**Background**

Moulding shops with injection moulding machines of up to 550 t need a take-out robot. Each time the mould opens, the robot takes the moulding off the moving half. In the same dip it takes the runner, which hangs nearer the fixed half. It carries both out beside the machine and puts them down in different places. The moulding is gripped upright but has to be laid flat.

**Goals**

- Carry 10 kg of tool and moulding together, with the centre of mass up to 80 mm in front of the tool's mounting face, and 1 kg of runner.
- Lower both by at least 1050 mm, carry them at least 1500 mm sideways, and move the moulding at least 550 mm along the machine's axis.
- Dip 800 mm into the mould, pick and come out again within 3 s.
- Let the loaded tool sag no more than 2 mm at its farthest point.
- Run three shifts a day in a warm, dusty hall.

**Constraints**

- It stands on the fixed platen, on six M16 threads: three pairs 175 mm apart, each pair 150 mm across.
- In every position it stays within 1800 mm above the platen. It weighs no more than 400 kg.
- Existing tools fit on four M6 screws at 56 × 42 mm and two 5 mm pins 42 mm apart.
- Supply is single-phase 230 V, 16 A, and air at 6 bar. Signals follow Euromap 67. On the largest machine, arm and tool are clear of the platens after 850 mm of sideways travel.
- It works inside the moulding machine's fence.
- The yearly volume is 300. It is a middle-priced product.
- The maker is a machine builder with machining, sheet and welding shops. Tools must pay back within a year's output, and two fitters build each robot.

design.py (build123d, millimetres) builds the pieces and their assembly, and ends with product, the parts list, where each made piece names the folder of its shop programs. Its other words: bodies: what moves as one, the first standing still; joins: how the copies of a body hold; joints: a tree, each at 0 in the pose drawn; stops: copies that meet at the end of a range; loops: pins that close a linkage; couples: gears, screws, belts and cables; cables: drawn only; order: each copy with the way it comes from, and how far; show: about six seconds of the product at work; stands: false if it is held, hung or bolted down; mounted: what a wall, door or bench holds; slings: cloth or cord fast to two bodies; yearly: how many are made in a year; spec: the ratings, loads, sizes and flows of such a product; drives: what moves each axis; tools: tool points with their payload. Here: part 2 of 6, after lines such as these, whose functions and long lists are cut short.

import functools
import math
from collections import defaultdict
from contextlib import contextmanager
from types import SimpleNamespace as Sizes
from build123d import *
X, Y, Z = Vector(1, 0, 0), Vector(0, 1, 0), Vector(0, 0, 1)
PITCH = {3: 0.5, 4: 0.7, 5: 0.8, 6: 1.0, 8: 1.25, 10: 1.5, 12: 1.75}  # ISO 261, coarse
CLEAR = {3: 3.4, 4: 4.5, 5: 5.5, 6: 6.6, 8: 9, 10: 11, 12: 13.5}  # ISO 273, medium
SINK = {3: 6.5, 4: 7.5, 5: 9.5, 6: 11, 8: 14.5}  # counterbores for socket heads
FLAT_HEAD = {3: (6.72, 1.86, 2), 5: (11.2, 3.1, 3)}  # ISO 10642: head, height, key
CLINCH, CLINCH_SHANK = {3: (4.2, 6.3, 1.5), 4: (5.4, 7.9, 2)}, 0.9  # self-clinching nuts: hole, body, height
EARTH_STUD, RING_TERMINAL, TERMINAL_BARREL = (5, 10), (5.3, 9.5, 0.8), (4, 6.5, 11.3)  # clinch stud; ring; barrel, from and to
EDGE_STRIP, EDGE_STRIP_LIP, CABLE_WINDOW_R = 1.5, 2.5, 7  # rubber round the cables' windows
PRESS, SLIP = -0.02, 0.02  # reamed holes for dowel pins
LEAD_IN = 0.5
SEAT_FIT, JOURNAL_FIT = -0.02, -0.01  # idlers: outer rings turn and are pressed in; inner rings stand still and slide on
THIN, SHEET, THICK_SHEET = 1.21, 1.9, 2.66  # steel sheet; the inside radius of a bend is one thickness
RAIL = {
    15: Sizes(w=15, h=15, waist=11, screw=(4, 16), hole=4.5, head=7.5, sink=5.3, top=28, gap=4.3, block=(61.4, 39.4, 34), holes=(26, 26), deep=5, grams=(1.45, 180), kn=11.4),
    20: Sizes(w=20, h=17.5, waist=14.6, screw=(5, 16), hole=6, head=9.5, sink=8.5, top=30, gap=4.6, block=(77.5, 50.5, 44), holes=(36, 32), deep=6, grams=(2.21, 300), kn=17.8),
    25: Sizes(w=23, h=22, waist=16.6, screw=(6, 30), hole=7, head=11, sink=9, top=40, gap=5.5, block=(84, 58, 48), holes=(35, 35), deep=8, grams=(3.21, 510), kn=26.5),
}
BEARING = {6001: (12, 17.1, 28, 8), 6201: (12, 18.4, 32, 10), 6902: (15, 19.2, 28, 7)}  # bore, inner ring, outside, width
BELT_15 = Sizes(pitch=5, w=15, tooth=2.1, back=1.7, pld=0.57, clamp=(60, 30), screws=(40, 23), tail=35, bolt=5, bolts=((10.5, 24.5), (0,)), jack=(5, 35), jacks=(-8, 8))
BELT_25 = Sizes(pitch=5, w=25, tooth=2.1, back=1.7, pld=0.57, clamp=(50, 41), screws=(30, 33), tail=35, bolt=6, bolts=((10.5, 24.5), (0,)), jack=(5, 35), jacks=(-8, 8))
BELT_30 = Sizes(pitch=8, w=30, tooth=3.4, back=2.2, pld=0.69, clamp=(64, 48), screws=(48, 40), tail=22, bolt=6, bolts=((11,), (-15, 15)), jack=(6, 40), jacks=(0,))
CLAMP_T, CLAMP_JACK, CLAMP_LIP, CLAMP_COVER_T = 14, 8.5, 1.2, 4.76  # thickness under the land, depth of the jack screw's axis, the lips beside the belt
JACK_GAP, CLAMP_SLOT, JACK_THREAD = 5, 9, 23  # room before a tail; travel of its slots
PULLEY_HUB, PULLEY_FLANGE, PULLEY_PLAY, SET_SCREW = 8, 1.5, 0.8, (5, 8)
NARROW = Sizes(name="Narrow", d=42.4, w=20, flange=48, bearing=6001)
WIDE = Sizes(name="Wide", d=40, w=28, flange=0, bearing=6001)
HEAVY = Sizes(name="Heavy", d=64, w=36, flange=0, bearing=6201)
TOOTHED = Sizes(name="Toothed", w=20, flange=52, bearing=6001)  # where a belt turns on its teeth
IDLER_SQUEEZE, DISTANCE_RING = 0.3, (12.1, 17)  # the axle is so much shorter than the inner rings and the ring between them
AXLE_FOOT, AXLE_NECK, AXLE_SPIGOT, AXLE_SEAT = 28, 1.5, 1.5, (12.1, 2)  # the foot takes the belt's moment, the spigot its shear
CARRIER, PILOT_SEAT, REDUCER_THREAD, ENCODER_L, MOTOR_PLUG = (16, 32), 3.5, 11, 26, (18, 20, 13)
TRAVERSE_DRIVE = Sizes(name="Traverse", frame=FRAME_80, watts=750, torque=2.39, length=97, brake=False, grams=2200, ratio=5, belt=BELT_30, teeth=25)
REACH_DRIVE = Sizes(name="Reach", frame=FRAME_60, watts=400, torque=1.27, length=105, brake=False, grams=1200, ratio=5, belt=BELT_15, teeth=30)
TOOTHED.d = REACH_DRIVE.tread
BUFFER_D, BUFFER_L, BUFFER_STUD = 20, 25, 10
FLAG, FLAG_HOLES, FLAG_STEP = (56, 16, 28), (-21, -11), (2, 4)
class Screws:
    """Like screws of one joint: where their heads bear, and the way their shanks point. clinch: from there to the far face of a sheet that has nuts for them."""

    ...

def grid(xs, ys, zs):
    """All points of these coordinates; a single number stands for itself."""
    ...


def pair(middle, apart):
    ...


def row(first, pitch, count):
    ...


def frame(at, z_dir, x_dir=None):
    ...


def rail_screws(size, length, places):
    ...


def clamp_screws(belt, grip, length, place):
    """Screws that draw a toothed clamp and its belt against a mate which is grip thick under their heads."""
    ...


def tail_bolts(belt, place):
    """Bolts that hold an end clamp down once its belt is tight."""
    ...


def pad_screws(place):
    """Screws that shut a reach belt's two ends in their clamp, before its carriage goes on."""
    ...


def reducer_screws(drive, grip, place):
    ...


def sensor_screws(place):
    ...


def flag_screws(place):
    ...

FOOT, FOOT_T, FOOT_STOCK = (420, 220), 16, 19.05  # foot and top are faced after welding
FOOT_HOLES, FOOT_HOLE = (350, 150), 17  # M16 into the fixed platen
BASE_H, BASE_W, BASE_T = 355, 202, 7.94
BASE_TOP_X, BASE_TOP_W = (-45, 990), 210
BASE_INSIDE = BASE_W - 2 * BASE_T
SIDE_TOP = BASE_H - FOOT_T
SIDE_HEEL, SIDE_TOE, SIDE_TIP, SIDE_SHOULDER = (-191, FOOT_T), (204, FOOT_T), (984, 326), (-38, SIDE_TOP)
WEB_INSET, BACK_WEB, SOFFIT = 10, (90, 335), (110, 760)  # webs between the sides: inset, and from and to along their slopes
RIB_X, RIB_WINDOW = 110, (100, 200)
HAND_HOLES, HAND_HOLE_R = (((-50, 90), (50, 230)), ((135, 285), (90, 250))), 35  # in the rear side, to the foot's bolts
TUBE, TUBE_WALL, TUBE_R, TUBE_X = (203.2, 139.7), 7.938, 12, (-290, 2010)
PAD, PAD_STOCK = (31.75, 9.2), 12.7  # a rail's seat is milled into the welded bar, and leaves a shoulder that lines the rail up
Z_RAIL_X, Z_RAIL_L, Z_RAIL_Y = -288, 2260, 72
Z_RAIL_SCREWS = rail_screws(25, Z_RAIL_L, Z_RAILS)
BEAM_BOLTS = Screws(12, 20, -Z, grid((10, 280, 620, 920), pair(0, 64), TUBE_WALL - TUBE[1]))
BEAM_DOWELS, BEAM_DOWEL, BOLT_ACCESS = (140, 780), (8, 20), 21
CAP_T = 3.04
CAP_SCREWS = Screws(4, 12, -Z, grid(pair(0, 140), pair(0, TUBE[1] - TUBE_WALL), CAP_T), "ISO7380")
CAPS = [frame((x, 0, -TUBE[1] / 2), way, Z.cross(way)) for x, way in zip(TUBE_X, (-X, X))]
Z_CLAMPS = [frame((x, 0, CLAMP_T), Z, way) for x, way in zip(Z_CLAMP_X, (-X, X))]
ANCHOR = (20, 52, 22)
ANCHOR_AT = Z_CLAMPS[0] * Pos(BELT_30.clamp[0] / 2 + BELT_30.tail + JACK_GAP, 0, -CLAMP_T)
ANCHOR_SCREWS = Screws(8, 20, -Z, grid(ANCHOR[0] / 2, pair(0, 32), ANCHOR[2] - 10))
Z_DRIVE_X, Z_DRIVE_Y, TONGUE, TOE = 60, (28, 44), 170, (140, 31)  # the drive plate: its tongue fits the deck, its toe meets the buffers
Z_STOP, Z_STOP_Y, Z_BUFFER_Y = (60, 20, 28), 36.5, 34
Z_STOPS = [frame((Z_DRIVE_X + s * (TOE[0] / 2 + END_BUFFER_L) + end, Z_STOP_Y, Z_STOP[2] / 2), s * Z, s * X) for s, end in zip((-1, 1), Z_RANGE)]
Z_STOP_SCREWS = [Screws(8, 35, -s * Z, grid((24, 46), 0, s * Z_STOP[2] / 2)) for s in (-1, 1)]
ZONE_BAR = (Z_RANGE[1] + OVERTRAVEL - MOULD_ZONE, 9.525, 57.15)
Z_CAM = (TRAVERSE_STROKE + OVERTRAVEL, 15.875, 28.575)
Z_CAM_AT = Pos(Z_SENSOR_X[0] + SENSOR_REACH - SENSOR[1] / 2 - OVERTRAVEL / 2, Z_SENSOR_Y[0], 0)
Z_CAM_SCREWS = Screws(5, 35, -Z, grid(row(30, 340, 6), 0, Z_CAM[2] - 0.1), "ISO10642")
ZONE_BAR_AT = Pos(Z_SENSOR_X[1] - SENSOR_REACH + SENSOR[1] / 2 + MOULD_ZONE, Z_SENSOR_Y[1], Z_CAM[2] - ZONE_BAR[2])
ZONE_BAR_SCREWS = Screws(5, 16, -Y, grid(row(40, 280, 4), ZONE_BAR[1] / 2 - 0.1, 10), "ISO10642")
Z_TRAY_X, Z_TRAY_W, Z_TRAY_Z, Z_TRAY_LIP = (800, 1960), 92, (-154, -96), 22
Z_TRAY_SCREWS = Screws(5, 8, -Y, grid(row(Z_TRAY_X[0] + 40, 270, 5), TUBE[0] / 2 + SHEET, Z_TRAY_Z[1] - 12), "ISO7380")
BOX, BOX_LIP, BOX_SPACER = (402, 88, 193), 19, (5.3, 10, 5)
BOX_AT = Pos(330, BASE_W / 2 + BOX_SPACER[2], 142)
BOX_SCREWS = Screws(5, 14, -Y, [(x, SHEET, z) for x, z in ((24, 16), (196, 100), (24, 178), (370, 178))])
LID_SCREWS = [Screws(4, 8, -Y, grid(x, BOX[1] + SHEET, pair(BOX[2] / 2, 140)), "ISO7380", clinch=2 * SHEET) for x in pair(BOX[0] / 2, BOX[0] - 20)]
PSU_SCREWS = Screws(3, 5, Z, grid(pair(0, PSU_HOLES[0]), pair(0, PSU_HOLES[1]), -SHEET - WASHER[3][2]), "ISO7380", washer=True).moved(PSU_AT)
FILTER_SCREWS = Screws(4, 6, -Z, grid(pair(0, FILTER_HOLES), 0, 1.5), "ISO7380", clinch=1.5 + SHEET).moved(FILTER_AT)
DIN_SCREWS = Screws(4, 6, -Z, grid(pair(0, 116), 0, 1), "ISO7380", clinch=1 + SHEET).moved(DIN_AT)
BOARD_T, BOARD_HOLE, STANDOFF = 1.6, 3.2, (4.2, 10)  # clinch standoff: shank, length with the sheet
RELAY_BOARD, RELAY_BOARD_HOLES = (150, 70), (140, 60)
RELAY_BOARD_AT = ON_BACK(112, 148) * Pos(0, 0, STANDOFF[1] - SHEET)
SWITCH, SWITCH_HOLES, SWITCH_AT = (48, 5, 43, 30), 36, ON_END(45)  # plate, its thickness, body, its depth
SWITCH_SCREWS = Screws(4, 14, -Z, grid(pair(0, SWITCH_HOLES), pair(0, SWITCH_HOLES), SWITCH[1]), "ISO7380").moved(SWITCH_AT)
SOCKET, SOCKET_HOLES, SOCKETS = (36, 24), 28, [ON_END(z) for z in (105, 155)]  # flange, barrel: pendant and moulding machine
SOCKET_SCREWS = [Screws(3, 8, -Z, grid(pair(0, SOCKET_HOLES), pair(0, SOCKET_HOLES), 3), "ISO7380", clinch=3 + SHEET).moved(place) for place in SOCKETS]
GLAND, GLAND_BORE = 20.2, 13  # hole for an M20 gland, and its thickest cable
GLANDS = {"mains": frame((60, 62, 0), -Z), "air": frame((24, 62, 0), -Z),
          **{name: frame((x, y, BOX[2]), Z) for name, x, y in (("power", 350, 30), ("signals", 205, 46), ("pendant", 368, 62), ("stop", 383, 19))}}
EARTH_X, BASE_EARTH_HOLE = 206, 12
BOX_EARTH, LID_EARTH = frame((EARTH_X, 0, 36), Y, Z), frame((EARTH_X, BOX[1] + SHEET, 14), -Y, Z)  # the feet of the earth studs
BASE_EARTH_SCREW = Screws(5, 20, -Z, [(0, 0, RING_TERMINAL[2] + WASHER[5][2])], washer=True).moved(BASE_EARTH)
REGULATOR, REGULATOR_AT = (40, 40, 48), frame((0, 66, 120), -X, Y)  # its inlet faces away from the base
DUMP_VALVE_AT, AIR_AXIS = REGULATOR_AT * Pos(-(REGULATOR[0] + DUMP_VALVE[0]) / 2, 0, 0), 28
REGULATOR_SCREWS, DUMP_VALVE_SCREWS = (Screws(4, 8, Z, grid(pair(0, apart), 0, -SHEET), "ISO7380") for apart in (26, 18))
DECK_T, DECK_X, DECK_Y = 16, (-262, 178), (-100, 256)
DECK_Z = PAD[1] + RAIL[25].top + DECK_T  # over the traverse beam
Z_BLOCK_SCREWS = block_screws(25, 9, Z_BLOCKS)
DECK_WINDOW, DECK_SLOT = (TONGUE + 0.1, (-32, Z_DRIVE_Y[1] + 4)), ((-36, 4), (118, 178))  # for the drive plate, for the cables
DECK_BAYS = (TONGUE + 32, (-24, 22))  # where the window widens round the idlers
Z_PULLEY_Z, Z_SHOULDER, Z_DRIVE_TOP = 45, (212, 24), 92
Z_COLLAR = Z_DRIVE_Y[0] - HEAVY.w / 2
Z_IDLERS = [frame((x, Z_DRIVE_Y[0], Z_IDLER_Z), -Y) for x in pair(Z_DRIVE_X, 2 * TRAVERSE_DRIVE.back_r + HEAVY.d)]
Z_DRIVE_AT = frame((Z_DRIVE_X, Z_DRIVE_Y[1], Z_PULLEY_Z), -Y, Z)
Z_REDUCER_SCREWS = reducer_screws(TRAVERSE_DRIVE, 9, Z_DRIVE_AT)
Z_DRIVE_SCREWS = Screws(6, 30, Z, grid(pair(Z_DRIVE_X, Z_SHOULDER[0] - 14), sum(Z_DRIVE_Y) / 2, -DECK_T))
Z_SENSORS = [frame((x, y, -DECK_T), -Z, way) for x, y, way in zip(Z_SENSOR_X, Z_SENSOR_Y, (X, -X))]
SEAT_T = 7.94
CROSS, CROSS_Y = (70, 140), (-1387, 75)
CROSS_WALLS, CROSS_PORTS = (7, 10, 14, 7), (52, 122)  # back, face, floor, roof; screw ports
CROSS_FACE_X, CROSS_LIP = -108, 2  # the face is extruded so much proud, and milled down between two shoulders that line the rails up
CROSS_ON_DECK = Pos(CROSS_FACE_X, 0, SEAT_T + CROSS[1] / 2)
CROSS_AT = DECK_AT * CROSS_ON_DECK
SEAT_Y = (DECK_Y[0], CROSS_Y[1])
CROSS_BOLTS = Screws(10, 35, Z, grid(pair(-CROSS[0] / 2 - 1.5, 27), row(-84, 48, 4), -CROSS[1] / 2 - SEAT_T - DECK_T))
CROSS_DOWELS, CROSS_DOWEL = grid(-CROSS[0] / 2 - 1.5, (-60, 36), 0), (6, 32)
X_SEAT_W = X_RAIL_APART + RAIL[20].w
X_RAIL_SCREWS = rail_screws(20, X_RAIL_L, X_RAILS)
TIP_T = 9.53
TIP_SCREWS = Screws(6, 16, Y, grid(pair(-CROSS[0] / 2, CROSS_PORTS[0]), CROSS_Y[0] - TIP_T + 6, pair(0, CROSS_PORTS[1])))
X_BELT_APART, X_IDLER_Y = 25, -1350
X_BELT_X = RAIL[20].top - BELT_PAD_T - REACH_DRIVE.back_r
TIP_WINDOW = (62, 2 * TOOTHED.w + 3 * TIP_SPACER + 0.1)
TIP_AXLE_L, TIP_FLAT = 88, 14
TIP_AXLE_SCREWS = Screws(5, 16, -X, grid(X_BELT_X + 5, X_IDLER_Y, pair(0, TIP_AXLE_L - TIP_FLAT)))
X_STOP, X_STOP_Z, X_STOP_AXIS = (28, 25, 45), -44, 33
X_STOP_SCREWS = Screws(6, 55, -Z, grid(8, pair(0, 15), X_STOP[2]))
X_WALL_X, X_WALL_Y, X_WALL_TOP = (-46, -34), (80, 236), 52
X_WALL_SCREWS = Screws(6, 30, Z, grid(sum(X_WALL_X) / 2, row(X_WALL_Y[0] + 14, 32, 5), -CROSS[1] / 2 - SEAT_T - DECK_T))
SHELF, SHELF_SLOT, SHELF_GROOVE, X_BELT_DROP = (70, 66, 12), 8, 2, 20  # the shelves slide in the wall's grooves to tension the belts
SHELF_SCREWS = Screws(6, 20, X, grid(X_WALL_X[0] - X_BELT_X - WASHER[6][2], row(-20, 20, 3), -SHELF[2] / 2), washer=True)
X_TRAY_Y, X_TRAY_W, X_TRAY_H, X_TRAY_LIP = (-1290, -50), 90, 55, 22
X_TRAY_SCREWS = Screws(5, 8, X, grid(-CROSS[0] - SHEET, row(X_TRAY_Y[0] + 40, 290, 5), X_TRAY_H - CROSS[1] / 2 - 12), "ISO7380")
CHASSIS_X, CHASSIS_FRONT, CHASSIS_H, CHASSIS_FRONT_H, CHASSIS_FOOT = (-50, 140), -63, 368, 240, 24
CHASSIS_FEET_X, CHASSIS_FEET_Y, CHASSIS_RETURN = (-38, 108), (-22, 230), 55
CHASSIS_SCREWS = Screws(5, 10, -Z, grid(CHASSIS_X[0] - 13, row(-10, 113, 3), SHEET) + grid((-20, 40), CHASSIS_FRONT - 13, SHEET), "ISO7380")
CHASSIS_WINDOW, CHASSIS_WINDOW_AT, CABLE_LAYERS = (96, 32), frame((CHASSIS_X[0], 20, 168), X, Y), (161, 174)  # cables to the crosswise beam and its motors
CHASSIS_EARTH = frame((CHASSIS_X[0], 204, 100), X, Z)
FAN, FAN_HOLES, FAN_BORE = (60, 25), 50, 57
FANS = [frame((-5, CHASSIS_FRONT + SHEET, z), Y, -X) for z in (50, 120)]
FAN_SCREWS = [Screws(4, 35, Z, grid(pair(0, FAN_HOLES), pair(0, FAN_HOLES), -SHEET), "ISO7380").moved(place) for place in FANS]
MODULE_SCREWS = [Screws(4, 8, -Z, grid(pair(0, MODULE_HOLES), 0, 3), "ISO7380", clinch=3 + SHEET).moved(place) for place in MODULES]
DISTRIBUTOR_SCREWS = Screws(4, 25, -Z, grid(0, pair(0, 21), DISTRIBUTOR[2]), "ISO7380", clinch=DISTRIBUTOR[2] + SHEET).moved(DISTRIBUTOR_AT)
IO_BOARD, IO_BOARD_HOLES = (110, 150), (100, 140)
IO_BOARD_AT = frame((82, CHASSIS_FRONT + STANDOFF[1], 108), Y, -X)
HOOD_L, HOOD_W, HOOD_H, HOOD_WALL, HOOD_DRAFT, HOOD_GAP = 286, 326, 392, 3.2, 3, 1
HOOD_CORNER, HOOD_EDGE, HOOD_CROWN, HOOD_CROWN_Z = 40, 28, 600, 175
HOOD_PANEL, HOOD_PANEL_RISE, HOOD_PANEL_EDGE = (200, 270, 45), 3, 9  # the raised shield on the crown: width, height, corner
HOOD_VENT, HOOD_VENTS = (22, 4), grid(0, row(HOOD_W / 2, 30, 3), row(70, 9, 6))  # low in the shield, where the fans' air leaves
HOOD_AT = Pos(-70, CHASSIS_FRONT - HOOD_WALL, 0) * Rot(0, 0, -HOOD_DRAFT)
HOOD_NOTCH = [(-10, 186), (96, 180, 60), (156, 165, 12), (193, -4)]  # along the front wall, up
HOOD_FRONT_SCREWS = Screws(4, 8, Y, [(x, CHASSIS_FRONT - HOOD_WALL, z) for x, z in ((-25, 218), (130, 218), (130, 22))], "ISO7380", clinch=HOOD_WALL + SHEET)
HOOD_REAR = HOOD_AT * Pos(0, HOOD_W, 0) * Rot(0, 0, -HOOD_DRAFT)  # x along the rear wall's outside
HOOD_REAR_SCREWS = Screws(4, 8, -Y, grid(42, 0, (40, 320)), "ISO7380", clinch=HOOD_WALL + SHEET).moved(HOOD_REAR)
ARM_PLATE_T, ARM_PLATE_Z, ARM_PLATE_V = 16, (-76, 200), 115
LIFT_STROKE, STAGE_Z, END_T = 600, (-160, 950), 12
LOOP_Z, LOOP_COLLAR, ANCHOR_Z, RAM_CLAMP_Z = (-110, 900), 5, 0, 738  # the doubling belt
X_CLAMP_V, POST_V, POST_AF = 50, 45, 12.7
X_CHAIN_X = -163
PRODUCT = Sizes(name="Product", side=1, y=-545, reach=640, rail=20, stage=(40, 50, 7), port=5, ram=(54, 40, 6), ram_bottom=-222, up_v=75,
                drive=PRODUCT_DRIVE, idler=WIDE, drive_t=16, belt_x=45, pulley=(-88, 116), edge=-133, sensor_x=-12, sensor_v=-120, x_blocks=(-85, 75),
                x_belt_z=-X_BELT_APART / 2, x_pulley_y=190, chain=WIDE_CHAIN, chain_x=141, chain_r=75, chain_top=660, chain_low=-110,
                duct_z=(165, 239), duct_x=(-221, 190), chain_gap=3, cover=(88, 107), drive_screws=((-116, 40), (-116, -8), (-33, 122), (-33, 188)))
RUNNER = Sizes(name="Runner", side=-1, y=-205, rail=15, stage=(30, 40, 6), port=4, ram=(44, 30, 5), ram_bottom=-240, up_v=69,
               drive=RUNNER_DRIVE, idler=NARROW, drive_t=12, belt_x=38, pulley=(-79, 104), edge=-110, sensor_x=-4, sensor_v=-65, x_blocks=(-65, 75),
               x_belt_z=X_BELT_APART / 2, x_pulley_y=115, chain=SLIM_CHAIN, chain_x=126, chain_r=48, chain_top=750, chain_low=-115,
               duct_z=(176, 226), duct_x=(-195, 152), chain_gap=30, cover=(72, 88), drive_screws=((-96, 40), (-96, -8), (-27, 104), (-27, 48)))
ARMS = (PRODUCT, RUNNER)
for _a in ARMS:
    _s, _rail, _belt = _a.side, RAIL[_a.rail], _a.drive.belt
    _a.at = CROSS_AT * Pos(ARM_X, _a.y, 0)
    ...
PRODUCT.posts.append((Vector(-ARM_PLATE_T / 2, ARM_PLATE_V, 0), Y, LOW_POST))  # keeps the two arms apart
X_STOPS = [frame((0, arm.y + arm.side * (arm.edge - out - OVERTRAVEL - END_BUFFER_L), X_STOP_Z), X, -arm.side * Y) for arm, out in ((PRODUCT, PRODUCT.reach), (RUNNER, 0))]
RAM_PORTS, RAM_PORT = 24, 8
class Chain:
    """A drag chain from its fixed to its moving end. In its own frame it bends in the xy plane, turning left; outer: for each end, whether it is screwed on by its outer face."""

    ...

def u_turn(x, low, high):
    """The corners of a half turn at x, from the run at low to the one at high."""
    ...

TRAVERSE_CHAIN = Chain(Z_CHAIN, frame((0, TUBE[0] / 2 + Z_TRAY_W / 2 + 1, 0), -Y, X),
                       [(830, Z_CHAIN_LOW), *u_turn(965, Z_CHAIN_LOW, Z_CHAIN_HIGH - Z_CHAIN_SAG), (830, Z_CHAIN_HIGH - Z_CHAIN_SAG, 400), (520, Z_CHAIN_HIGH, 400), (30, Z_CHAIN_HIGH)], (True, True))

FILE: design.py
for _a, _fixed, _loop, _sag in ((PRODUCT, 455, 540, 20), (RUNNER, -245, 150, 0)):
    _low, _high = SHEET - CROSS[1] / 2 + _a.chain.h / 2, _a.shelf_z + _a.chain.h / 2
    _end = THICK_SHEET - _a.duct_v + _a.chain_gap
    _droop = [(_loop - 30, _high - _sag, 100), (_end + 170, _high, 300)] if _sag else []
    _a.reach_chain = Chain(_a.chain, frame((X_CHAIN_X, 0, 0), -_a.side * X, -_a.side * Y), [(_fixed, _low), *u_turn(_loop, _low, _high - _sag), *_droop, (_end, _high)], (True, False))
    _near, _far = _a.duct_v + _a.chain.h / 2, _a.ram_v[1] - _a.chain.h / 2
    _a.lift_chain = Chain(_a.chain, frame((_a.chain_x, 0, 0), _a.side * X, -Z), [(-125, _near), *u_turn(-_a.chain_low, _near, _far), (-_a.chain_top, _far)], (True, True))


# ================================================================ features
def block(xs, ys, zs, mode=Mode.ADD):
    """A box between limits."""
    with Locations((sum(xs) / 2, sum(ys) / 2, sum(zs) / 2)):
        Box(abs(xs[1] - xs[0]), abs(ys[1] - ys[0]), abs(zs[1] - zs[0]), mode=mode)


def rounded(corners):
    """The edges along corners (u, v) or (u, v, radius), from the first to the last."""
    points, edges = [Vector(c[0], c[1]) for c in corners], []
    here = points[0]
    for before, at, after, corner in zip(points, points[1:], points[2:], corners[1:]):
        start = end = at
        if len(corner) > 2:
            u, v = (before - at).normalized(), (after - at).normalized()
            half = math.radians(u.get_angle(v)) / 2
            start, end = (at + way * (corner[2] / math.tan(half)) for way in (u, v))
        if (start - here).length > 1e-6:
            edges.append(Edge.make_line(here, start))
        if len(corner) > 2:
            edges.append(Edge.make_three_point_arc(start, at + (u + v).normalized() * (corner[2] / math.sin(half) - corner[2]), end))
        here = end
    return edges + [Edge.make_line(here, points[-1])]


def outline(corners):
    """A sketch through corners (u, v) or (u, v, radius)."""
    start = next((k for k, c in enumerate(corners) if len(c) == 2), None)
    if start is None:
        middle = tuple((a + b) / 2 for a, b in zip(corners[0][:2], corners[-1][:2]))
        return Face(Wire(rounded([middle, *corners, middle]))).clean()
    return Face(Wire(rounded([*corners[start:], *corners[:start + 1]])))


def oblong(us, vs, r=0):
    (u0, u1), (v0, v1) = sorted(us), sorted(vs)
    return [(*c, r) if r else c for c in ((u0, v0), (u1, v0), (u1, v1), (u0, v1))]


def slab(axis, span, corners, mode=Mode.ADD):
    """An outline, extruded along an axis over span. Its corners are (y, z) across x, (x, z) across y, and (x, y) across z."""
    plane = {"x": Plane.YZ.offset(span[0]), "y": Plane.XZ.offset(-span[0]), "z": Plane.XY.offset(span[0])}[axis]
    extrude(plane * outline(corners), amount=abs(span[1] - span[0]), dir={"x": X, "y": Y, "z": Z}[axis] * math.copysign(1, span[1] - span[0]), mode=mode)


def rounds(d, points, way, start, end, mode=Mode.ADD):
    """Cylinders that run from start to end along way, measured from each of the points."""
    with Locations(*[frame(Vector(p) + way * start, way) for p in points]):
        Cylinder(d / 2, end - start, align=(Align.CENTER, Align.CENTER, Align.MIN), mode=mode)


def holes(d, points, way, start, end):
    rounds(d, points, way, start, end, Mode.SUBTRACT)


def bore(d, point, way, depth):
    """A seat, with a lead-in at its mouth."""
    holes(d, [point], way, 0, depth)
    with Locations(frame(point, way)):
        Cone(d / 2 + LEAD_IN, d / 2, LEAD_IN, align=(Align.CENTER, Align.CENTER, Align.MIN), mode=Mode.SUBTRACT)


def clearance(screws, sink=0, start=0):
    """Through holes for screws, with a counterbore of that depth."""
    holes(CLEAR[screws.d], screws.seats, screws.way, start, screws.length)
    if sink:
        holes(SINK[screws.d], screws.seats, screws.way, -sink, 0)


def countersunk(screws):
    """Through holes for countersunk screws, whose heads lie just under the face."""
    d = FLAT_HEAD[screws.d][0] + 0.2
    clearance(screws)
    with Locations(*[frame(seat - screws.way * 0.1, screws.way) for seat in screws.seats]):
        Cone(d / 2, 0, d / 2, align=(Align.CENTER, Align.CENTER, Align.MIN), mode=Mode.SUBTRACT)


def tapped(screws, through=0):
    """Threads for screws: blind, or as far as through from their heads."""
    pitch = PITCH[screws.d]
    holes(screws.d, screws.seats, screws.way, 0, through or screws.length + 2 * pitch)
    if not through:
        holes(round(screws.d - pitch, 1), screws.seats, screws.way, 0, screws.length + 4 * pitch)


def clinched(screws):
    """Holes in a sheet for the nuts of these screws."""
    holes(CLINCH[screws.d][0], screws.seats, screws.way, 0, screws.clinch + 1)


def cable_window(size, place, t):
    """A window in a sheet, which lies from z = 0 to t of place."""
    extrude(place * outline(oblong(pair(0, size[0]), pair(0, size[1]), CABLE_WINDOW_R)), amount=t, dir=Plane(place).z_dir, mode=Mode.SUBTRACT)


def turned(profile, mode=Mode.ADD):
    """A body of revolution about z, from corners (diameter, z) or (diameter, z, radius)."""
    revolve(Plane.XZ * outline([(d / 2, *rest) for d, *rest in profile]), Axis.Z, mode=mode)


def hexagon(af, start, end, mode=Mode.ADD):
    slab("z", (start, end), [(af / math.sqrt(3) * math.cos(k * math.pi / 3), af / math.sqrt(3) * math.sin(k * math.pi / 3)) for k in range(6)], mode)


def bend(a, b, u, v, t):
    """The bend of a sheet. a to b: where the outsides of its two walls would meet; u, v: the ways that the walls run from there."""
    a, b, half = Vector(a), Vector(b), math.radians(u.get_angle(v)) / 2
    inward = (u + v).normalized()
    centre, outer = a + inward * (2 * t / math.sin(half)), [a + way * (2 * t / math.tan(half)) for way in (u, v)]
    inner = [(p + centre) / 2 for p in outer]
    section = Face(Wire([Edge.make_three_point_arc(outer[0], centre - inward * 2 * t, outer[1]), Edge.make_line(outer[1], inner[1]),
                         Edge.make_three_point_arc(inner[1], centre - inward * t, inner[0]), Edge.make_line(inner[0], outer[0])]))
    extrude(section, amount=(b - a).length, dir=(b - a).normalized())


def across(arm, corners):
    """Corners (v, z) of an arm's piece, as (y, z)."""
    return [(arm.side * c[0], *c[1:]) for c in corners]


def from_above(arm, corners):
    """Corners (x, v) of an arm's piece, as (x, y)."""
    return [(c[0], arm.side * c[1], *c[2:]) for c in corners]


def ys(arm, vs):
    return tuple(arm.side * v for v in vs)


def board_screws(place, apart):
    """The screws of a board into its standoffs."""
    return Screws(3, 6, -Z, grid(pair(0, apart[0]), pair(0, apart[1]), BOARD_T), "ISO7380").moved(place)


def standoffs(place, apart):
    """Where a board's standoffs are pressed into the sheet."""
    return [place * Pos(p) for p in grid(pair(0, apart[0]), pair(0, apart[1]), -STANDOFF[1])]


def post_stud(at, way):
    return Screws(6, 10, -way, [at])


# ================================================================ base
def make_base_foot():
    with BuildPart() as foot:
        slab("z", (0, FOOT_T), oblong(pair(0, FOOT[0]), pair(0, FOOT[1]), 8))
        holes(FOOT_HOLE, grid(row(-FOOT_HOLES[0] / 2, FOOT_HOLES[0] / 2, 3), pair(0, FOOT_HOLES[1]), 0), Z, 0, FOOT_T)
    return foot.part


def make_base_front_side():
    with BuildPart() as side:
        slab("y", (0, BASE_T), [SIDE_HEEL, SIDE_TOE, SIDE_TIP, (SIDE_TIP[0], SIDE_TOP), SIDE_SHOULDER])
    return side.part


def make_base_rear_side():
    with BuildPart() as side:
        add(make_base_front_side())
        for xs, zs in HAND_HOLES:
            slab("y", (0, BASE_T), oblong(xs, zs, HAND_HOLE_R), Mode.SUBTRACT)
        for screws in (BOX_SCREWS, BASE_EARTH_SCREW):
            tapped(screws.seen_from(BOX_AT, Pos(0, BASE_INSIDE / 2, 0)), through=20)
    return side.part


def make_base_top():
    (left, right), edge = BASE_TOP_X, BASE_TOP_W / 2
    with BuildPart() as top:
        slab("z", (-FOOT_T, 0), [(left, -edge, 3), (right, -edge, 3), (right, BASE_W / 2, 3), (Z_TRAY_X[0] - 10, BASE_W / 2), (Z_TRAY_X[0] - 30, edge), (left, edge, 3)])  # set back beside the chain's tray
        tapped(BEAM_BOLTS.moved(Pos(0, 0, TUBE[1])), through=TUBE_WALL + FOOT_T)
        holes(BEAM_DOWEL[0] + PRESS, grid(BEAM_DOWELS, 0, 0), -Z, 0, FOOT_T)
    return top.part


def base_web(length, windows):
    with BuildPart() as web:
        slab("z", (0, BASE_T), oblong((0, length), pair(0, BASE_INSIDE)))
        for middle, size in windows:
            slab("z", (0, BASE_T), oblong(pair(middle, size), pair(0, RIB_WINDOW[0]), 30), Mode.SUBTRACT)
    return web.part


def make_base_back():
    return base_web(BACK_WEB[1] - BACK_WEB[0], [])


def make_base_soffit():
    return base_web(SOFFIT[1] - SOFFIT[0], [(130, 140)])


def make_base_rib():
    return base_web(SIDE_TOP - FOOT_T, [((SIDE_TOP - FOOT_T) / 2, RIB_WINDOW[1])])


# ================================================================ traverse beam
def make_traverse_beam():
    with BuildPart() as beam:
        slab("x", TUBE_X, oblong(pair(0, TUBE[0]), (-TUBE[1], 0), TUBE_R))
        slab("x", TUBE_X, oblong(pair(0, TUBE[0] - 2 * TUBE_WALL), (TUBE_WALL - TUBE[1], -TUBE_WALL), TUBE_R - TUBE_WALL), Mode.SUBTRACT)
        clearance(BEAM_BOLTS)
        holes(BOLT_ACCESS, [(p.X, p.Y, 0) for p in BEAM_BOLTS.seats], -Z, 0, TUBE_WALL)
        holes(BEAM_DOWEL[0] + SLIP, grid(BEAM_DOWELS, 0, -TUBE[1]), Z, 0, TUBE_WALL)
        on_top = [Z_RAIL_SCREWS, ANCHOR_SCREWS.moved(ANCHOR_AT), *map(Screws.moved, Z_STOP_SCREWS, Z_STOPS), Z_CAM_SCREWS.moved(Z_CAM_AT), *(tail_bolts(BELT_30, place) for place in Z_CLAMPS)]
        for screws in (*on_top, Z_TRAY_SCREWS, ZONE_BAR_SCREWS.moved(ZONE_BAR_AT)):
            tapped(screws, through=screws.length + TUBE_WALL)
        for place in CAPS:
            tapped(CAP_SCREWS.moved(place))
    return beam.part


def make_rail_pad():
    with BuildPart() as pad:
        block((0, Z_RAIL_L), pair(0, PAD[0]), (-PAD[1], PAD_STOCK - PAD[1]))
        block((0, Z_RAIL_L), (-PAD[0], RAIL[25].w / 2), (0, PAD_STOCK), Mode.SUBTRACT)
        tapped(rail_screws(25, Z_RAIL_L, [Pos()]), through=RAIL[25].h + PAD[1])
    return pad.part


def make_beam_cap():
    with BuildPart() as cap:
        slab("z", (0, CAP_T), oblong(pair(0, TUBE[0] + 4), pair(-1, TUBE[1] + 2), TUBE_R))
        clearance(CAP_SCREWS)
    return cap.part


def make_belt_anchor():
    with BuildPart() as anchor:
        slab("z", (0, ANCHOR[2]), oblong((0, ANCHOR[0]), pair(0, ANCHOR[1]), 2))
        clearance(ANCHOR_SCREWS, sink=10)
        holes(CLEAR[6], [(0, 0, CLAMP_T - CLAMP_JACK)], X, 0, ANCHOR[0])
    return anchor.part


def make_traverse_stop():
    """The one at the home end lies upside down."""
    with BuildPart() as stop:
        slab("z", pair(0, Z_STOP[2]), oblong((0, Z_STOP[0]), pair(0, Z_STOP[1]), 1.5))
        clearance(Z_STOP_SCREWS[1])
        tapped(Screws(6, BUFFER_STUD, X, [(0, Z_BUFFER_Y - Z_STOP_Y, 0)]))
    return stop.part


def make_traverse_cam():
    with BuildPart() as cam:
        block((0, Z_CAM[0]), pair(0, Z_CAM[1]), (0, Z_CAM[2]))
        countersunk(Z_CAM_SCREWS)
    return cam.part


def make_zone_bar():
    with BuildPart() as bar:
        block((0, ZONE_BAR[0]), pair(0, ZONE_BAR[1]), (0, ZONE_BAR[2]))
        countersunk(ZONE_BAR_SCREWS)
    return bar.part


def make_switch_flag():
    with BuildPart() as flag:
        block(pair(0, FLAG[0]), pair(0, FLAG[1]), (0, FLAG[2]))
        block((FLAG_STEP[0], FLAG[0]), pair(0, FLAG[1]), (0, FLAG_STEP[1]), Mode.SUBTRACT)
        clearance(flag_screws(Pos()), sink=FLAG[2])
    return flag.part


def make_traverse_tray():
    t, (wall, lip), (floor, top) = SHEET, (TUBE[0] / 2, TUBE[0] / 2 + Z_TRAY_W), Z_TRAY_Z
    with BuildPart() as tray:
        block(Z_TRAY_X, (wall + 2 * t, lip - 2 * t), (floor, floor + t))
        for y, inward, z in ((wall, 1, top), (lip, -1, floor + Z_TRAY_LIP)):
            bend((Z_TRAY_X[0], y, floor), (Z_TRAY_X[1], y, floor), inward * Y, Z, t)
            block(Z_TRAY_X, (y, y + inward * t), (floor + 2 * t, z))
        clearance(Z_TRAY_SCREWS)
        clinched(TRAVERSE_CHAIN.screws(0, t))
    return tray.part


# ================================================================ supply box
def make_supply_box():
    t, (length, depth, height) = SHEET, BOX
    xs, zs = (2 * t + 0.5, length - 2 * t - 0.5), (2 * t + 0.5, height - 2 * t - 0.5)
    with BuildPart() as box:
        block((2 * t, length - 2 * t), (0, t), (2 * t, height - 2 * t))
        for z, inward in ((0, 1), (height, -1)):
            bend((xs[0], 0, z), (xs[1], 0, z), inward * Z, Y, t)
            block(xs, (2 * t, depth), (z, z + inward * t))
        for x, inward in ((0, 1), (length, -1)):
            bend((x, 0, zs[0]), (x, 0, zs[1]), inward * X, Y, t)
            block((x, x + inward * t), (2 * t, depth - 2 * t), zs)
            bend((x, depth, zs[0]), (x, depth, zs[1]), inward * X, -Y, t)
            block((x + inward * 2 * t, x + inward * BOX_LIP), (depth - t, depth), zs)
        for screws in (BOX_SCREWS, PSU_SCREWS, SWITCH_SCREWS, REGULATOR_SCREWS.moved(REGULATOR_AT), DUMP_VALVE_SCREWS.moved(DUMP_VALVE_AT)):
            clearance(screws)
        for screws in (*LID_SCREWS, FILTER_SCREWS, DIN_SCREWS, *SOCKET_SCREWS):
            clinched(screws)
        holes(EARTH_STUD[0], [BOX_EARTH.position], Y, 0, t)
        holes(BASE_EARTH_HOLE, BASE_EARTH_SCREW.seats, -Y, 0, BASE_EARTH_SCREW.length)
        holes(STANDOFF[0], [p.position for p in standoffs(RELAY_BOARD_AT, RELAY_BOARD_HOLES)], Y, 0, t)
        holes(10.5, [SWITCH_AT.position], -X, 0, t)
        holes(SOCKET[1] - 1.5, [place.position for place in SOCKETS], -X, 0, t)
        holes(GLAND, [place.position for place in GLANDS.values()], Z, -t, t)
    return box.part


def make_supply_lid():
    with BuildPart() as lid:
        slab("y", (BOX[1], BOX[1] + SHEET), oblong((0, BOX[0]), (0, BOX[2]), 3))
        for screws in LID_SCREWS:
            clearance(screws)
        holes(EARTH_STUD[0], [LID_EARTH.position], -Y, 0, SHEET)
        for x in row(60, 12, 10):  # vents over the 24 V supply
            slab("y", (BOX[1], BOX[1] + SHEET), oblong(pair(x, 4), (25, 85), 1.9), Mode.SUBTRACT)
    return lid.part


def bare_board(size, apart):
    with BuildPart() as board:
        slab("z", (0, BOARD_T), oblong(pair(0, size[0]), pair(0, size[1])))
        holes(BOARD_HOLE, grid(pair(0, apart[0]), pair(0, apart[1]), 0), Z, 0, BOARD_T)
    return board.part


def make_interface_board():
    return bare_board(RELAY_BOARD, RELAY_BOARD_HOLES)


def make_io_board():
    return bare_board(IO_BOARD, IO_BOARD_HOLES)


# ================================================================ belt clamps and idlers
def belt_clamp(belt, tail=0):
    """The land of the belt lies on z = 0, its teeth in the grooves; a tail lies at +x."""
    length, width = belt.clamp
    with BuildPart() as clamp:
        slab("z", (-CLAMP_T, CLAMP_LIP), oblong((-length / 2, length / 2 + tail), pair(0, width), 1))
        block(pair(0, length), pair(0, belt.w + 0.2), (0, CLAMP_LIP), Mode.SUBTRACT)
        block((length / 2, length + tail), pair(0, width), (0, CLAMP_LIP), Mode.SUBTRACT)
        for x in row((belt.pitch - length) / 2, belt.pitch, round(length / belt.pitch)):
            slab("z", (-belt.tooth - 0.1, CLAMP_LIP), oblong(pair(x, 0.66 * belt.pitch), pair(0, belt.w + 0.66 * belt.pitch), 0.33 * belt.pitch - 0.01), Mode.SUBTRACT)
        tapped(clamp_screws(belt, 0, 0, Pos()), through=CLAMP_T + belt.back)
    return clamp.part


def end_clamp(belt):
    """Holds an end of an open belt. Jack screws draw it along its slots, and then it is bolted down."""
    (xs, ys), start, d = belt.bolts, belt.clamp[0] / 2, CLEAR[belt.bolt]
    with BuildPart() as clamp:
        add(belt_clamp(belt, belt.tail))
        for y in ys:
            slab("z", (-CLAMP_T, 0), oblong(pair(start + sum(xs) / len(xs), xs[-1] - xs[0] + CLAMP_SLOT + d), pair(y, d), d / 2 - 0.01), Mode.SUBTRACT)
        tapped(Screws(belt.jack[0], JACK_THREAD, -X, grid(start + belt.tail, belt.jacks, -CLAMP_JACK)))
    return clamp.part


def clamp_cover(belt, t=CLAMP_COVER_T):
    with BuildPart() as cover:
        slab("z", (belt.back, belt.back + t), oblong(pair(0, belt.clamp[0]), pair(0, belt.clamp[1] + 3), 2))
        clearance(clamp_screws(belt, t, 20, Pos()))
    return cover.part


def make_belt_clamp_15():
    with BuildPart() as clamp:
        add(belt_clamp(BELT_15))
        tapped(pad_screws(Pos()), through=2 * CLAMP_T)
    return clamp.part


def make_end_clamp_15():
    return end_clamp(BELT_15)


def make_belt_clamp_25():
    return end_clamp(BELT_25)


def make_belt_clamp_30():
    return end_clamp(BELT_30)


def make_clamp_cover_15():
    return clamp_cover(BELT_15)


def make_clamp_cover_25():
    return clamp_cover(BELT_25)


def make_clamp_cover_30():
    return clamp_cover(BELT_30)


def roller_profile(idler):
    """Outside and inside of a roller, each as (diameter, z) from z = 0 up."""
    _, _, seat, width = BEARING[idler.bearing]
    seat, w, c = seat + SEAT_FIT, idler.w, 0.4
    outside = [(idler.d - 2 * c, 0), (idler.d, c), (idler.d, w - c), (idler.d - 2 * c, w)]
    if idler.flange:
        outside = [(idler.flange, 0), (idler.flange, PULLEY_FLANGE), (idler.d, PULLEY_FLANGE), (idler.d, w - PULLEY_FLANGE), (idler.flange, w - PULLEY_FLANGE), (idler.flange, w)]
    half = [(seat + 2 * c, 0), (seat, c), (seat, width), (round(seat) - 4, width)]
    return outside, half + [(d, w - z) for d, z in half[::-1]]


def roller(idler):
    outside, inside = roller_profile(idler)
    with BuildPart() as part:
        turned(outside + inside[::-1])
    return part.part


def axle_profile(idler, collar):
    """The outside of an idler's axle, as (diameter, z) from its spigot up; the plate's face is z = 0."""
    bore, ring, _, _ = BEARING[idler.bearing]
    d, top = bore + JOURNAL_FIT, collar + idler.w - IDLER_SQUEEZE
    foot = [(d - 1, -AXLE_SPIGOT), (d, 0.5 - AXLE_SPIGOT), (d, 0), (AXLE_FOOT, 0), (AXLE_FOOT, collar - AXLE_NECK)]
    return foot + [(math.floor(ring), collar - AXLE_NECK), (math.floor(ring), collar), (d, collar), (d, top - 0.5), (d - 1, top)]


def axle(idler, collar):
    outside = axle_profile(idler, collar)
    with BuildPart() as part:
        turned(outside + [(8.4, outside[-1][1]), (8.4, outside[0][1])])
    return part.part


def axle_seat(place, t):
    """The thread and the spigot's seat for an idler's axle, in a plate t thick."""
    way = -Plane(place).z_dir
    holes(8, [place.position], way, 0, t)
    holes(AXLE_SEAT[0], [place.position], way, 0, AXLE_SEAT[1])


def make_narrow_roller():
    return roller(NARROW)


def make_wide_roller():
    return roller(WIDE)


def make_heavy_roller():
    return roller(HEAVY)


def make_traverse_idler_axle():
    return axle(HEAVY, Z_COLLAR)


def make_product_idler_axle():
    return axle(PRODUCT.idler, PRODUCT.collar)


def make_runner_idler_axle():
    return axle(RUNNER.idler, RUNNER.collar)


def make_loop_idler_axle():
    return axle(TOOTHED, LOOP_COLLAR)


# ================================================================ traverse carriage
def reducer_seat(drive, place, t, screws):
    """The pilot's seat, the shaft's way and the screw holes for a reducer, in a plate t thick."""
    way = -screws.way
    bore(drive.frame.pilot + 0.03, place.position, way, PILOT_SEAT)
    holes(drive.frame.way, [place.position], way, 0, t)
    clearance(screws, sink=t)


def make_deck():
    from_cross = lambda screws: screws.moved(CROSS_ON_DECK)
    with BuildPart() as deck:
        slab("z", (-DECK_T, 0), oblong(DECK_X, DECK_Y, 8))
        for length, span in (DECK_WINDOW, DECK_BAYS):
            slab("z", (-DECK_T, 0), oblong(pair(Z_DRIVE_X, length), span, 3.5), Mode.SUBTRACT)
        slab("z", (-DECK_T, 0), oblong(*DECK_SLOT, 10), Mode.SUBTRACT)
        clearance(Z_BLOCK_SCREWS, sink=DECK_T)
        for screws in (from_cross(CROSS_BOLTS), from_cross(X_WALL_SCREWS), Z_DRIVE_SCREWS):
            clearance(screws)
        holes(CROSS_DOWEL[0] + PRESS, [p + X * CROSS_FACE_X for p in CROSS_DOWELS], -Z, 0, DECK_T)
        for screws in (CHASSIS_SCREWS, TRAVERSE_CHAIN.screws(1).moved(Pos(0, 0, -DECK_Z)), *map(sensor_screws, Z_SENSORS)):
            tapped(screws, through=screws.length + DECK_T)
    return deck.part


def make_beam_seat():
    low = -CROSS[1] / 2
    with BuildPart() as seat:
        slab("z", (low - SEAT_T, low), oblong((-CROSS[0], 0), SEAT_Y, 3))
        clearance(CROSS_BOLTS)
        holes(CLEAR[CROSS_DOWEL[0]], CROSS_DOWELS, -Z, -low, SEAT_T - low)
    return seat.part


def make_traverse_drive_plate():
    low, knee, t, relief = 5 - DECK_Z, TOE[1] - DECK_Z, Z_DRIVE_Y[1] - Z_DRIVE_Y[0], 6.6
    half = [(TOE[0] / 2, low, 3), (TOE[0] / 2, knee, 3.5), (TONGUE / 2, knee, 3), (TONGUE / 2, 0), (Z_SHOULDER[0] / 2, 0), (Z_SHOULDER[0] / 2, Z_SHOULDER[1], 3), (48, Z_DRIVE_TOP, 10)]
    with BuildPart() as plate:
        slab("y", Z_DRIVE_Y, [(Z_DRIVE_X + hand * u, *rest) for hand in (1, -1) for u, *rest in half[::hand]])
        holes(relief, grid(pair(Z_DRIVE_X, TONGUE + relief * 0.7), Z_DRIVE_Y[0], -relief * 0.35), Y, 0, t)  # for the edges of the deck's window
        reducer_seat(TRAVERSE_DRIVE, Z_DRIVE_AT, t, Z_REDUCER_SCREWS)
        for place in Z_IDLERS:
            axle_seat(place, t)
        tapped(Z_DRIVE_SCREWS)
    return plate.part


def make_chassis():
    t, (left, right), front = SHEET, CHASSIS_X, CHASSIS_FRONT
    along, start = Plane(HOOD_REAR).x_dir, (HOOD_REAR * Pos(0, -HOOD_WALL, 0)).position
    rear = start + along * ((left - start.X) / along.X)  # where the left wall meets the hood's rear wall
    back = 2 * t / math.tan(math.radians(along.get_angle(-Y)) / 2)
    zs = (2 * t + 1, CHASSIS_H - 28)
    with BuildPart() as chassis:
        slab("x", (left, left + t), [(front + 2 * t, 2 * t), (rear.Y - back, 2 * t), (rear.Y - back, zs[1]), (rear.Y - 32, CHASSIS_H), (front + 12, CHASSIS_H), (front + 2 * t, CHASSIS_H - 12)])
        bend((left, front, zs[0]), (left, front, CHASSIS_FRONT_H), X, Y, t)
        slab("y", (front, front + t), [(left + 2 * t, 2 * t), (right, 2 * t), (right, CHASSIS_FRONT_H, 6), (left + 2 * t, CHASSIS_FRONT_H)])
        bend(rear + Z * zs[0], rear + Z * zs[1], along, -Y, t)
        with Locations(frame(rear, Z, along)):
            block((back, CHASSIS_RETURN), (-t, 0), zs)
        bend((left + t, CHASSIS_FEET_Y[0], 0), (left + t, CHASSIS_FEET_Y[1], 0), -X, Z, t)
        block((left - CHASSIS_FOOT + t, left - t), CHASSIS_FEET_Y, (0, t))
        bend((CHASSIS_FEET_X[0], front + t, 0), (CHASSIS_FEET_X[1], front + t, 0), -Y, Z, t)
        block(CHASSIS_FEET_X, (front - CHASSIS_FOOT + t, front - t), (0, t))
        cable_window(CHASSIS_WINDOW, CHASSIS_WINDOW_AT, t)
        for place, screws in zip(FANS, FAN_SCREWS):
            for z in row(-21, 7, 7):  # a round grille of slots
                chord = 2 * math.sqrt((FAN_BORE / 2) ** 2 - (abs(z) + 2.5) ** 2) - 2
                slab("y", (front, front + t), oblong(pair(place.position.X, chord), pair(place.position.Z + z, 4.6), 2), Mode.SUBTRACT)
            clearance(screws)
        clearance(CHASSIS_SCREWS)
        for screws in (*MODULE_SCREWS, DISTRIBUTOR_SCREWS, HOOD_FRONT_SCREWS, HOOD_REAR_SCREWS):
            clinched(screws)
        holes(EARTH_STUD[0], [CHASSIS_EARTH.position], X, 0, t)
        holes(STANDOFF[0], [p.position for p in standoffs(IO_BOARD_AT, IO_BOARD_HOLES)], Y, 0, t)
    return chassis.part


@functools.cache
def hood_body(wall):
    """The hood's outer shape, less wall. It runs on past the open end and the rim, as its forming tool does."""
    lean = math.tan(math.radians(HOOD_DRAFT))
    section = lambda x, inset: Plane.YZ.offset(x) * outline(oblong((inset, HOOD_W - inset), (inset - 70, HOOD_H - inset), HOOD_CORNER - inset))
    middle = Vector(HOOD_L - HOOD_CROWN, HOOD_W / 2, HOOD_CROWN_Z)
    dome = lambda r: Solid.make_sphere(r - wall, Plane(middle, -X, Z))
    panel = lambda x, inset: Plane.YZ.offset(x) * outline(oblong(pair(middle.Y, HOOD_PANEL[0] - 2 * inset), pair(middle.Z + 5, HOOD_PANEL[1] - 2 * inset), HOOD_PANEL[2] - inset))
    with BuildPart() as shield:
        loft([panel(HOOD_L - 18 + x, x + wall * math.sqrt(2)) for x in (-20, 30)], ruled=True)
        add(dome(HOOD_CROWN + HOOD_PANEL_RISE), mode=Mode.INTERSECT)
        fillet(shield.faces().filter_by(GeomType.SPHERE)[0].outer_wire().edges(), HOOD_PANEL_EDGE - wall)
    with BuildPart() as body:
        loft([section(x, x * lean + wall) for x in (-20 - wall, HOOD_L + 10)], ruled=True)
        add(dome(HOOD_CROWN), mode=Mode.INTERSECT)
        fillet(body.faces().filter_by(GeomType.SPHERE)[0].outer_wire().edges(), HOOD_EDGE - wall)
        add(shield.part)
    return body.part

def make_hood():
    with BuildPart() as hood:
        add(hood_body(0))
        add(hood_body(HOOD_WALL), mode=Mode.SUBTRACT)
        block((0, HOOD_L + 20), (-10, HOOD_W + 10), (HOOD_GAP, HOOD_H + 10), Mode.INTERSECT)
        slab("y", (-5, 24), [*HOOD_NOTCH, (HOOD_NOTCH[0][0], HOOD_NOTCH[-1][1])], Mode.SUBTRACT)
        with BuildSketch(Plane.YZ.offset(HOOD_L - 25)):
            with Locations(*((p.Y, p.Z) for p in HOOD_VENTS)):
                SlotOverall(*HOOD_VENT)
        extrude(amount=35, mode=Mode.SUBTRACT)
        for screws in (HOOD_FRONT_SCREWS, HOOD_REAR_SCREWS):
            clearance(screws.moved(HOOD_AT.inverse()), start=-1)
    return hood.part


# ================================================================ crosswise beam
def cross_profile():
    """The extrusion across the beam, as (x, z): its outline, its hollow, and its screw ports."""
    back, face, floor, roof = CROSS_WALLS
    (x0, x1), (z0, z1), c = (back - CROSS[0], -face), (floor - CROSS[1] / 2, CROSS[1] / 2 - roof), 12
    hollow = [(x0 + 4, z0), (x1 - 2, z0), (x1, z0 + 2), (x1, z1 - c + 4), (x1 - c + 4, z1), (x0 + c, z1), (x0, z1 - c), (x0, z0 + 4)]
    return oblong((-CROSS[0], CROSS_LIP), pair(0, CROSS[1]), 3), hollow, [(p.X, p.Z) for p in TIP_SCREWS.seats]


def make_crosswise_beam():
    outside, hollow, ports = cross_profile()
    with BuildPart() as beam:
        slab("y", CROSS_Y, outside)
        slab("y", CROSS_Y, hollow, Mode.SUBTRACT)
        block((0, CROSS_LIP), CROSS_Y, pair(0, X_SEAT_W), Mode.SUBTRACT)
        holes(TIP_SCREWS.d - PITCH[TIP_SCREWS.d], [(x, 0, z) for x, z in ports], Y, *CROSS_Y)
        slab("x", (-CROSS_WALLS[1], 0), oblong(pair(X_IDLER_Y + 3, TIP_WINDOW[0]), pair(0, TIP_WINDOW[1]), 5), Mode.SUBTRACT)
        for screws in (X_RAIL_SCREWS, TIP_AXLE_SCREWS, X_TRAY_SCREWS, CROSS_BOLTS, *(X_STOP_SCREWS.moved(p) for p in X_STOPS)):
            tapped(screws, through=screws.length + 6)
        for screws in (TIP_SCREWS, *(flag_screws(arm.flag) for arm in ARMS)):
            tapped(screws)
        holes(CROSS_DOWEL[0] + SLIP, CROSS_DOWELS, -Z, CROSS[1] / 2 - CROSS_WALLS[2], CROSS[1] / 2)
    return beam.part


def make_tip_plate():
    with BuildPart() as plate:
        slab("y", (CROSS_Y[0] - TIP_T, CROSS_Y[0]), cross_profile()[0])
        clearance(TIP_SCREWS, sink=TIP_T)
    return plate.part


def make_tip_axle():
    d = BEARING[TOOTHED.bearing][0] + JOURNAL_FIT
    with BuildPart() as part:
        turned([(0, -TIP_AXLE_L / 2), (d - 1, -TIP_AXLE_L / 2), (d, 0.5 - TIP_AXLE_L / 2), (d, TIP_AXLE_L / 2 - 0.5), (d - 1, TIP_AXLE_L / 2), (0, TIP_AXLE_L / 2)])
        for end in (-1, 1):  # flats for the beam's face and for the screw heads
            zs = (end * (TIP_WINDOW[1] / 2 - 0.5), end * TIP_AXLE_L / 2)
            block((-d, -X_BELT_X), (-d, d), zs, Mode.SUBTRACT)
            block((TIP_AXLE_SCREWS.seats[0].X - X_BELT_X, d), (-d, d), zs, Mode.SUBTRACT)
        clearance(TIP_AXLE_SCREWS.moved(Pos(-X_BELT_X, -X_IDLER_Y, 0)))
    return part.part


def make_reach_stop():
    with BuildPart() as stop:
        slab("z", (0, X_STOP[2]), oblong((0, X_STOP[0]), pair(0, X_STOP[1]), 1.5))
        clearance(X_STOP_SCREWS)
        tapped(Screws(6, BUFFER_STUD, X, [(0, 0, X_STOP_AXIS)]))
    return stop.part


def make_motor_wall():
    low = -CROSS[1] / 2 - SEAT_T
    with BuildPart() as wall:
        slab("x", X_WALL_X, [(X_WALL_Y[0], low), (X_WALL_Y[1], low), (X_WALL_Y[1], X_WALL_TOP - X_BELT_APART, 4), (sum(X_WALL_Y) / 2 - 16, X_WALL_TOP, 20), (X_WALL_Y[0], X_WALL_TOP, 4)])
        for arm in ARMS:
            at = arm.shelf.position
            slab("x", (X_WALL_X[1] - SHELF_GROOVE, X_WALL_X[1]), oblong(pair(at.Y, SHELF[1] + SHELF_SLOT + 8), pair(at.Z - SHELF[2] / 2, SHELF[2] + 0.1), 3.5), Mode.SUBTRACT)
            for seat in SHELF_SCREWS.moved(arm.shelf).seats:
                slab("x", X_WALL_X, oblong(pair(seat.Y, CLEAR[6] + SHELF_SLOT), pair(seat.Z, CLEAR[6]), 3.2), Mode.SUBTRACT)
        tapped(X_WALL_SCREWS)
    return wall.part


def make_motor_shelf():
    left, place = X_WALL_X[1] - SHELF_GROOVE - X_BELT_X, frame((0, 0, 0), -Z, X)
    with BuildPart() as shelf:
        slab("z", (-SHELF[2], 0), oblong((left, left + SHELF[0]), pair(0, SHELF[1]), 3))
        reducer_seat(REACH_DRIVE, place, SHELF[2], reducer_screws(REACH_DRIVE, 6, place))
        tapped(SHELF_SCREWS)
    return shelf.part


def make_crosswise_tray():
    t, wall, floor = SHEET, -CROSS[0], -CROSS[1] / 2
    with BuildPart() as tray:
        block((wall - X_TRAY_W + 2 * t, wall - 2 * t), X_TRAY_Y, (floor, floor + t))
        for x, inward, height in ((wall, -1, X_TRAY_H), (wall - X_TRAY_W, 1, X_TRAY_LIP)):
            bend((x, X_TRAY_Y[0], floor), (x, X_TRAY_Y[1], floor), inward * X, Z, t)
            block((x, x + inward * t), X_TRAY_Y, (floor + 2 * t, floor + height))
        clearance(X_TRAY_SCREWS)
        for arm in ARMS:
            clinched(arm.reach_chain.screws(0, t).seen_from(arm.at, CROSS_AT))
    return tray.part


# ================================================================ arms
def arm_carriage(arm):
    (v, z), r, (low, top) = arm.pulley, arm.drive.frame.a / 2 + 1, ARM_PLATE_Z
    notch = [(arm.duct_v, z + r), (v + r, z + r, 30), (v + r, z - r, 30)] if arm.duct_v < v + r else [(arm.duct_v, z - r, 30)]  # round the reducer
    with BuildPart() as plate:
        slab("x", (-ARM_PLATE_T, 0), across(arm, [(arm.edge, low, 3), (ARM_PLATE_V, low, 3), (ARM_PLATE_V, 80, 10), (POST_V + 15, top, 10), (arm.duct_v, top), *notch, (arm.edge, z - r, 3)]))
        for screws in (arm.x_block_screws, arm.block_screws, arm.x_clamp_screws):
            clearance(screws, sink=ARM_PLATE_T)
        tapped(arm.drive_plate_screws, through=arm.drive_t + ARM_PLATE_T)
        for screws in (arm.duct_screws, *map(sensor_screws, arm.sensors), *(post_stud(at, way) for at, way, _ in arm.posts)):
            tapped(screws)
    return plate.part


def arm_drive_plate(arm):
    inner, low = -RAIL[arm.rail].block[2] / 2 - 2, ANCHOR_Z - BELT_15.clamp[0] / 2
    with BuildPart() as plate:
        slab("x", (0, arm.drive_t), across(arm, [(arm.edge, low, 3), (inner, low, 3), (inner, ARM_PLATE_Z[1], 3), (arm.duct_v, ARM_PLATE_Z[1]), (arm.duct_v, arm.step_z, 3.5), (arm.edge, arm.step_z, 3)]))
        reducer_seat(arm.drive, arm.drive_at, arm.drive_t, arm.reducer_screws)
        clearance(arm.drive_plate_screws)
        clearance(arm.anchor_screws, sink=arm.drive_t)
        for place in arm.idlers:
            axle_seat(place, arm.drive_t)
        tapped(arm.duct_screws)
        tapped(arm.cover_screws)
    return plate.part


def loop_anchor(arm):
    """Reaches from the drive plate round the drive belt, to the doubling belt's outer run."""
    nose, (outer, inner) = pair(arm.loop_x, BELT_15.clamp[1] + 4), arm.anchor_v
    with BuildPart() as anchor:
        slab("z", pair(ANCHOR_Z, BELT_15.clamp[0]), from_above(arm, [(arm.drive_t, outer), (nose[1], outer, 4), (nose[1], -REACH_DRIVE.back_r), (nose[0], -REACH_DRIVE.back_r), (nose[0], inner, 7), (arm.drive_t, inner)]))
        clearance(arm.loop_screws[0], sink=30)
        tapped(arm.anchor_screws)
    return anchor.part


def stage_profile(arm):
    """The first stage's extrusion, as (x, y): its outline, its hollow, and its screw ports."""
    (x0, x1), y, c = pair(arm.mid_x, arm.stage[0] - 2 * arm.stage[2]), arm.face_v - arm.stage[2], 5.5
    hollow = [(x0 + c, -y), (x1 - c, -y), (x1, c - y), (x1, y - c), (x1 - c, y), (x0 + c, y), (x0, y - c), (x0, c - y)]
    return oblong(arm.stage_x, pair(0, arm.stage[1]), 2), hollow, [(p.X, p.Y) for p in arm.ports]


def first_stage(arm):
    outside, hollow, ports = stage_profile(arm)
    with BuildPart() as stage:
        slab("z", STAGE_Z, outside)
        slab("z", STAGE_Z, hollow, Mode.SUBTRACT)
        holes(arm.port - PITCH[arm.port], arm.ports, Z, *STAGE_Z)
        for screws in (*arm.rail_screws, *arm.idler_block_screws, *(tail_bolts(arm.drive.belt, place) for place in arm.clamps)):
            tapped(screws, through=screws.length + 3)
        for screws in arm.end_screws:
            tapped(screws)
    return stage.part


def ram_profile(arm):
    """The ram's extrusion, as (x, y): its outline, its hollow, and the ports for the wrist."""
    wall, middle = arm.ram[2], arm.side * sum(arm.ram_v) / 2
    (x0, x1), (y0, y1) = pair(arm.mid_x, arm.ram[0] - 2 * wall), ys(arm, (arm.ram_v[0] + arm.ram_seat, arm.ram_v[1] - wall))
    if arm is RUNNER:
        return oblong(arm.ram_x, ys(arm, arm.ram_v), 2), oblong((x0, x1), (y0, y1)), []
    boss = lambda foot, top: [(arm.mid_x - 9, foot), (arm.mid_x - 5, top), (arm.mid_x + 5, top), (arm.mid_x + 9, foot)]
    hollow = [(x0, y0), *boss(y0, middle - 5.5), (x1, y0), (x1, y1), *boss(y1, middle + 5.5)[::-1], (x0, y1)]
    return oblong(arm.ram_x, arm.ram_v, 2), hollow, [(arm.mid_x, y) for y in pair(middle, RAM_PORTS)]
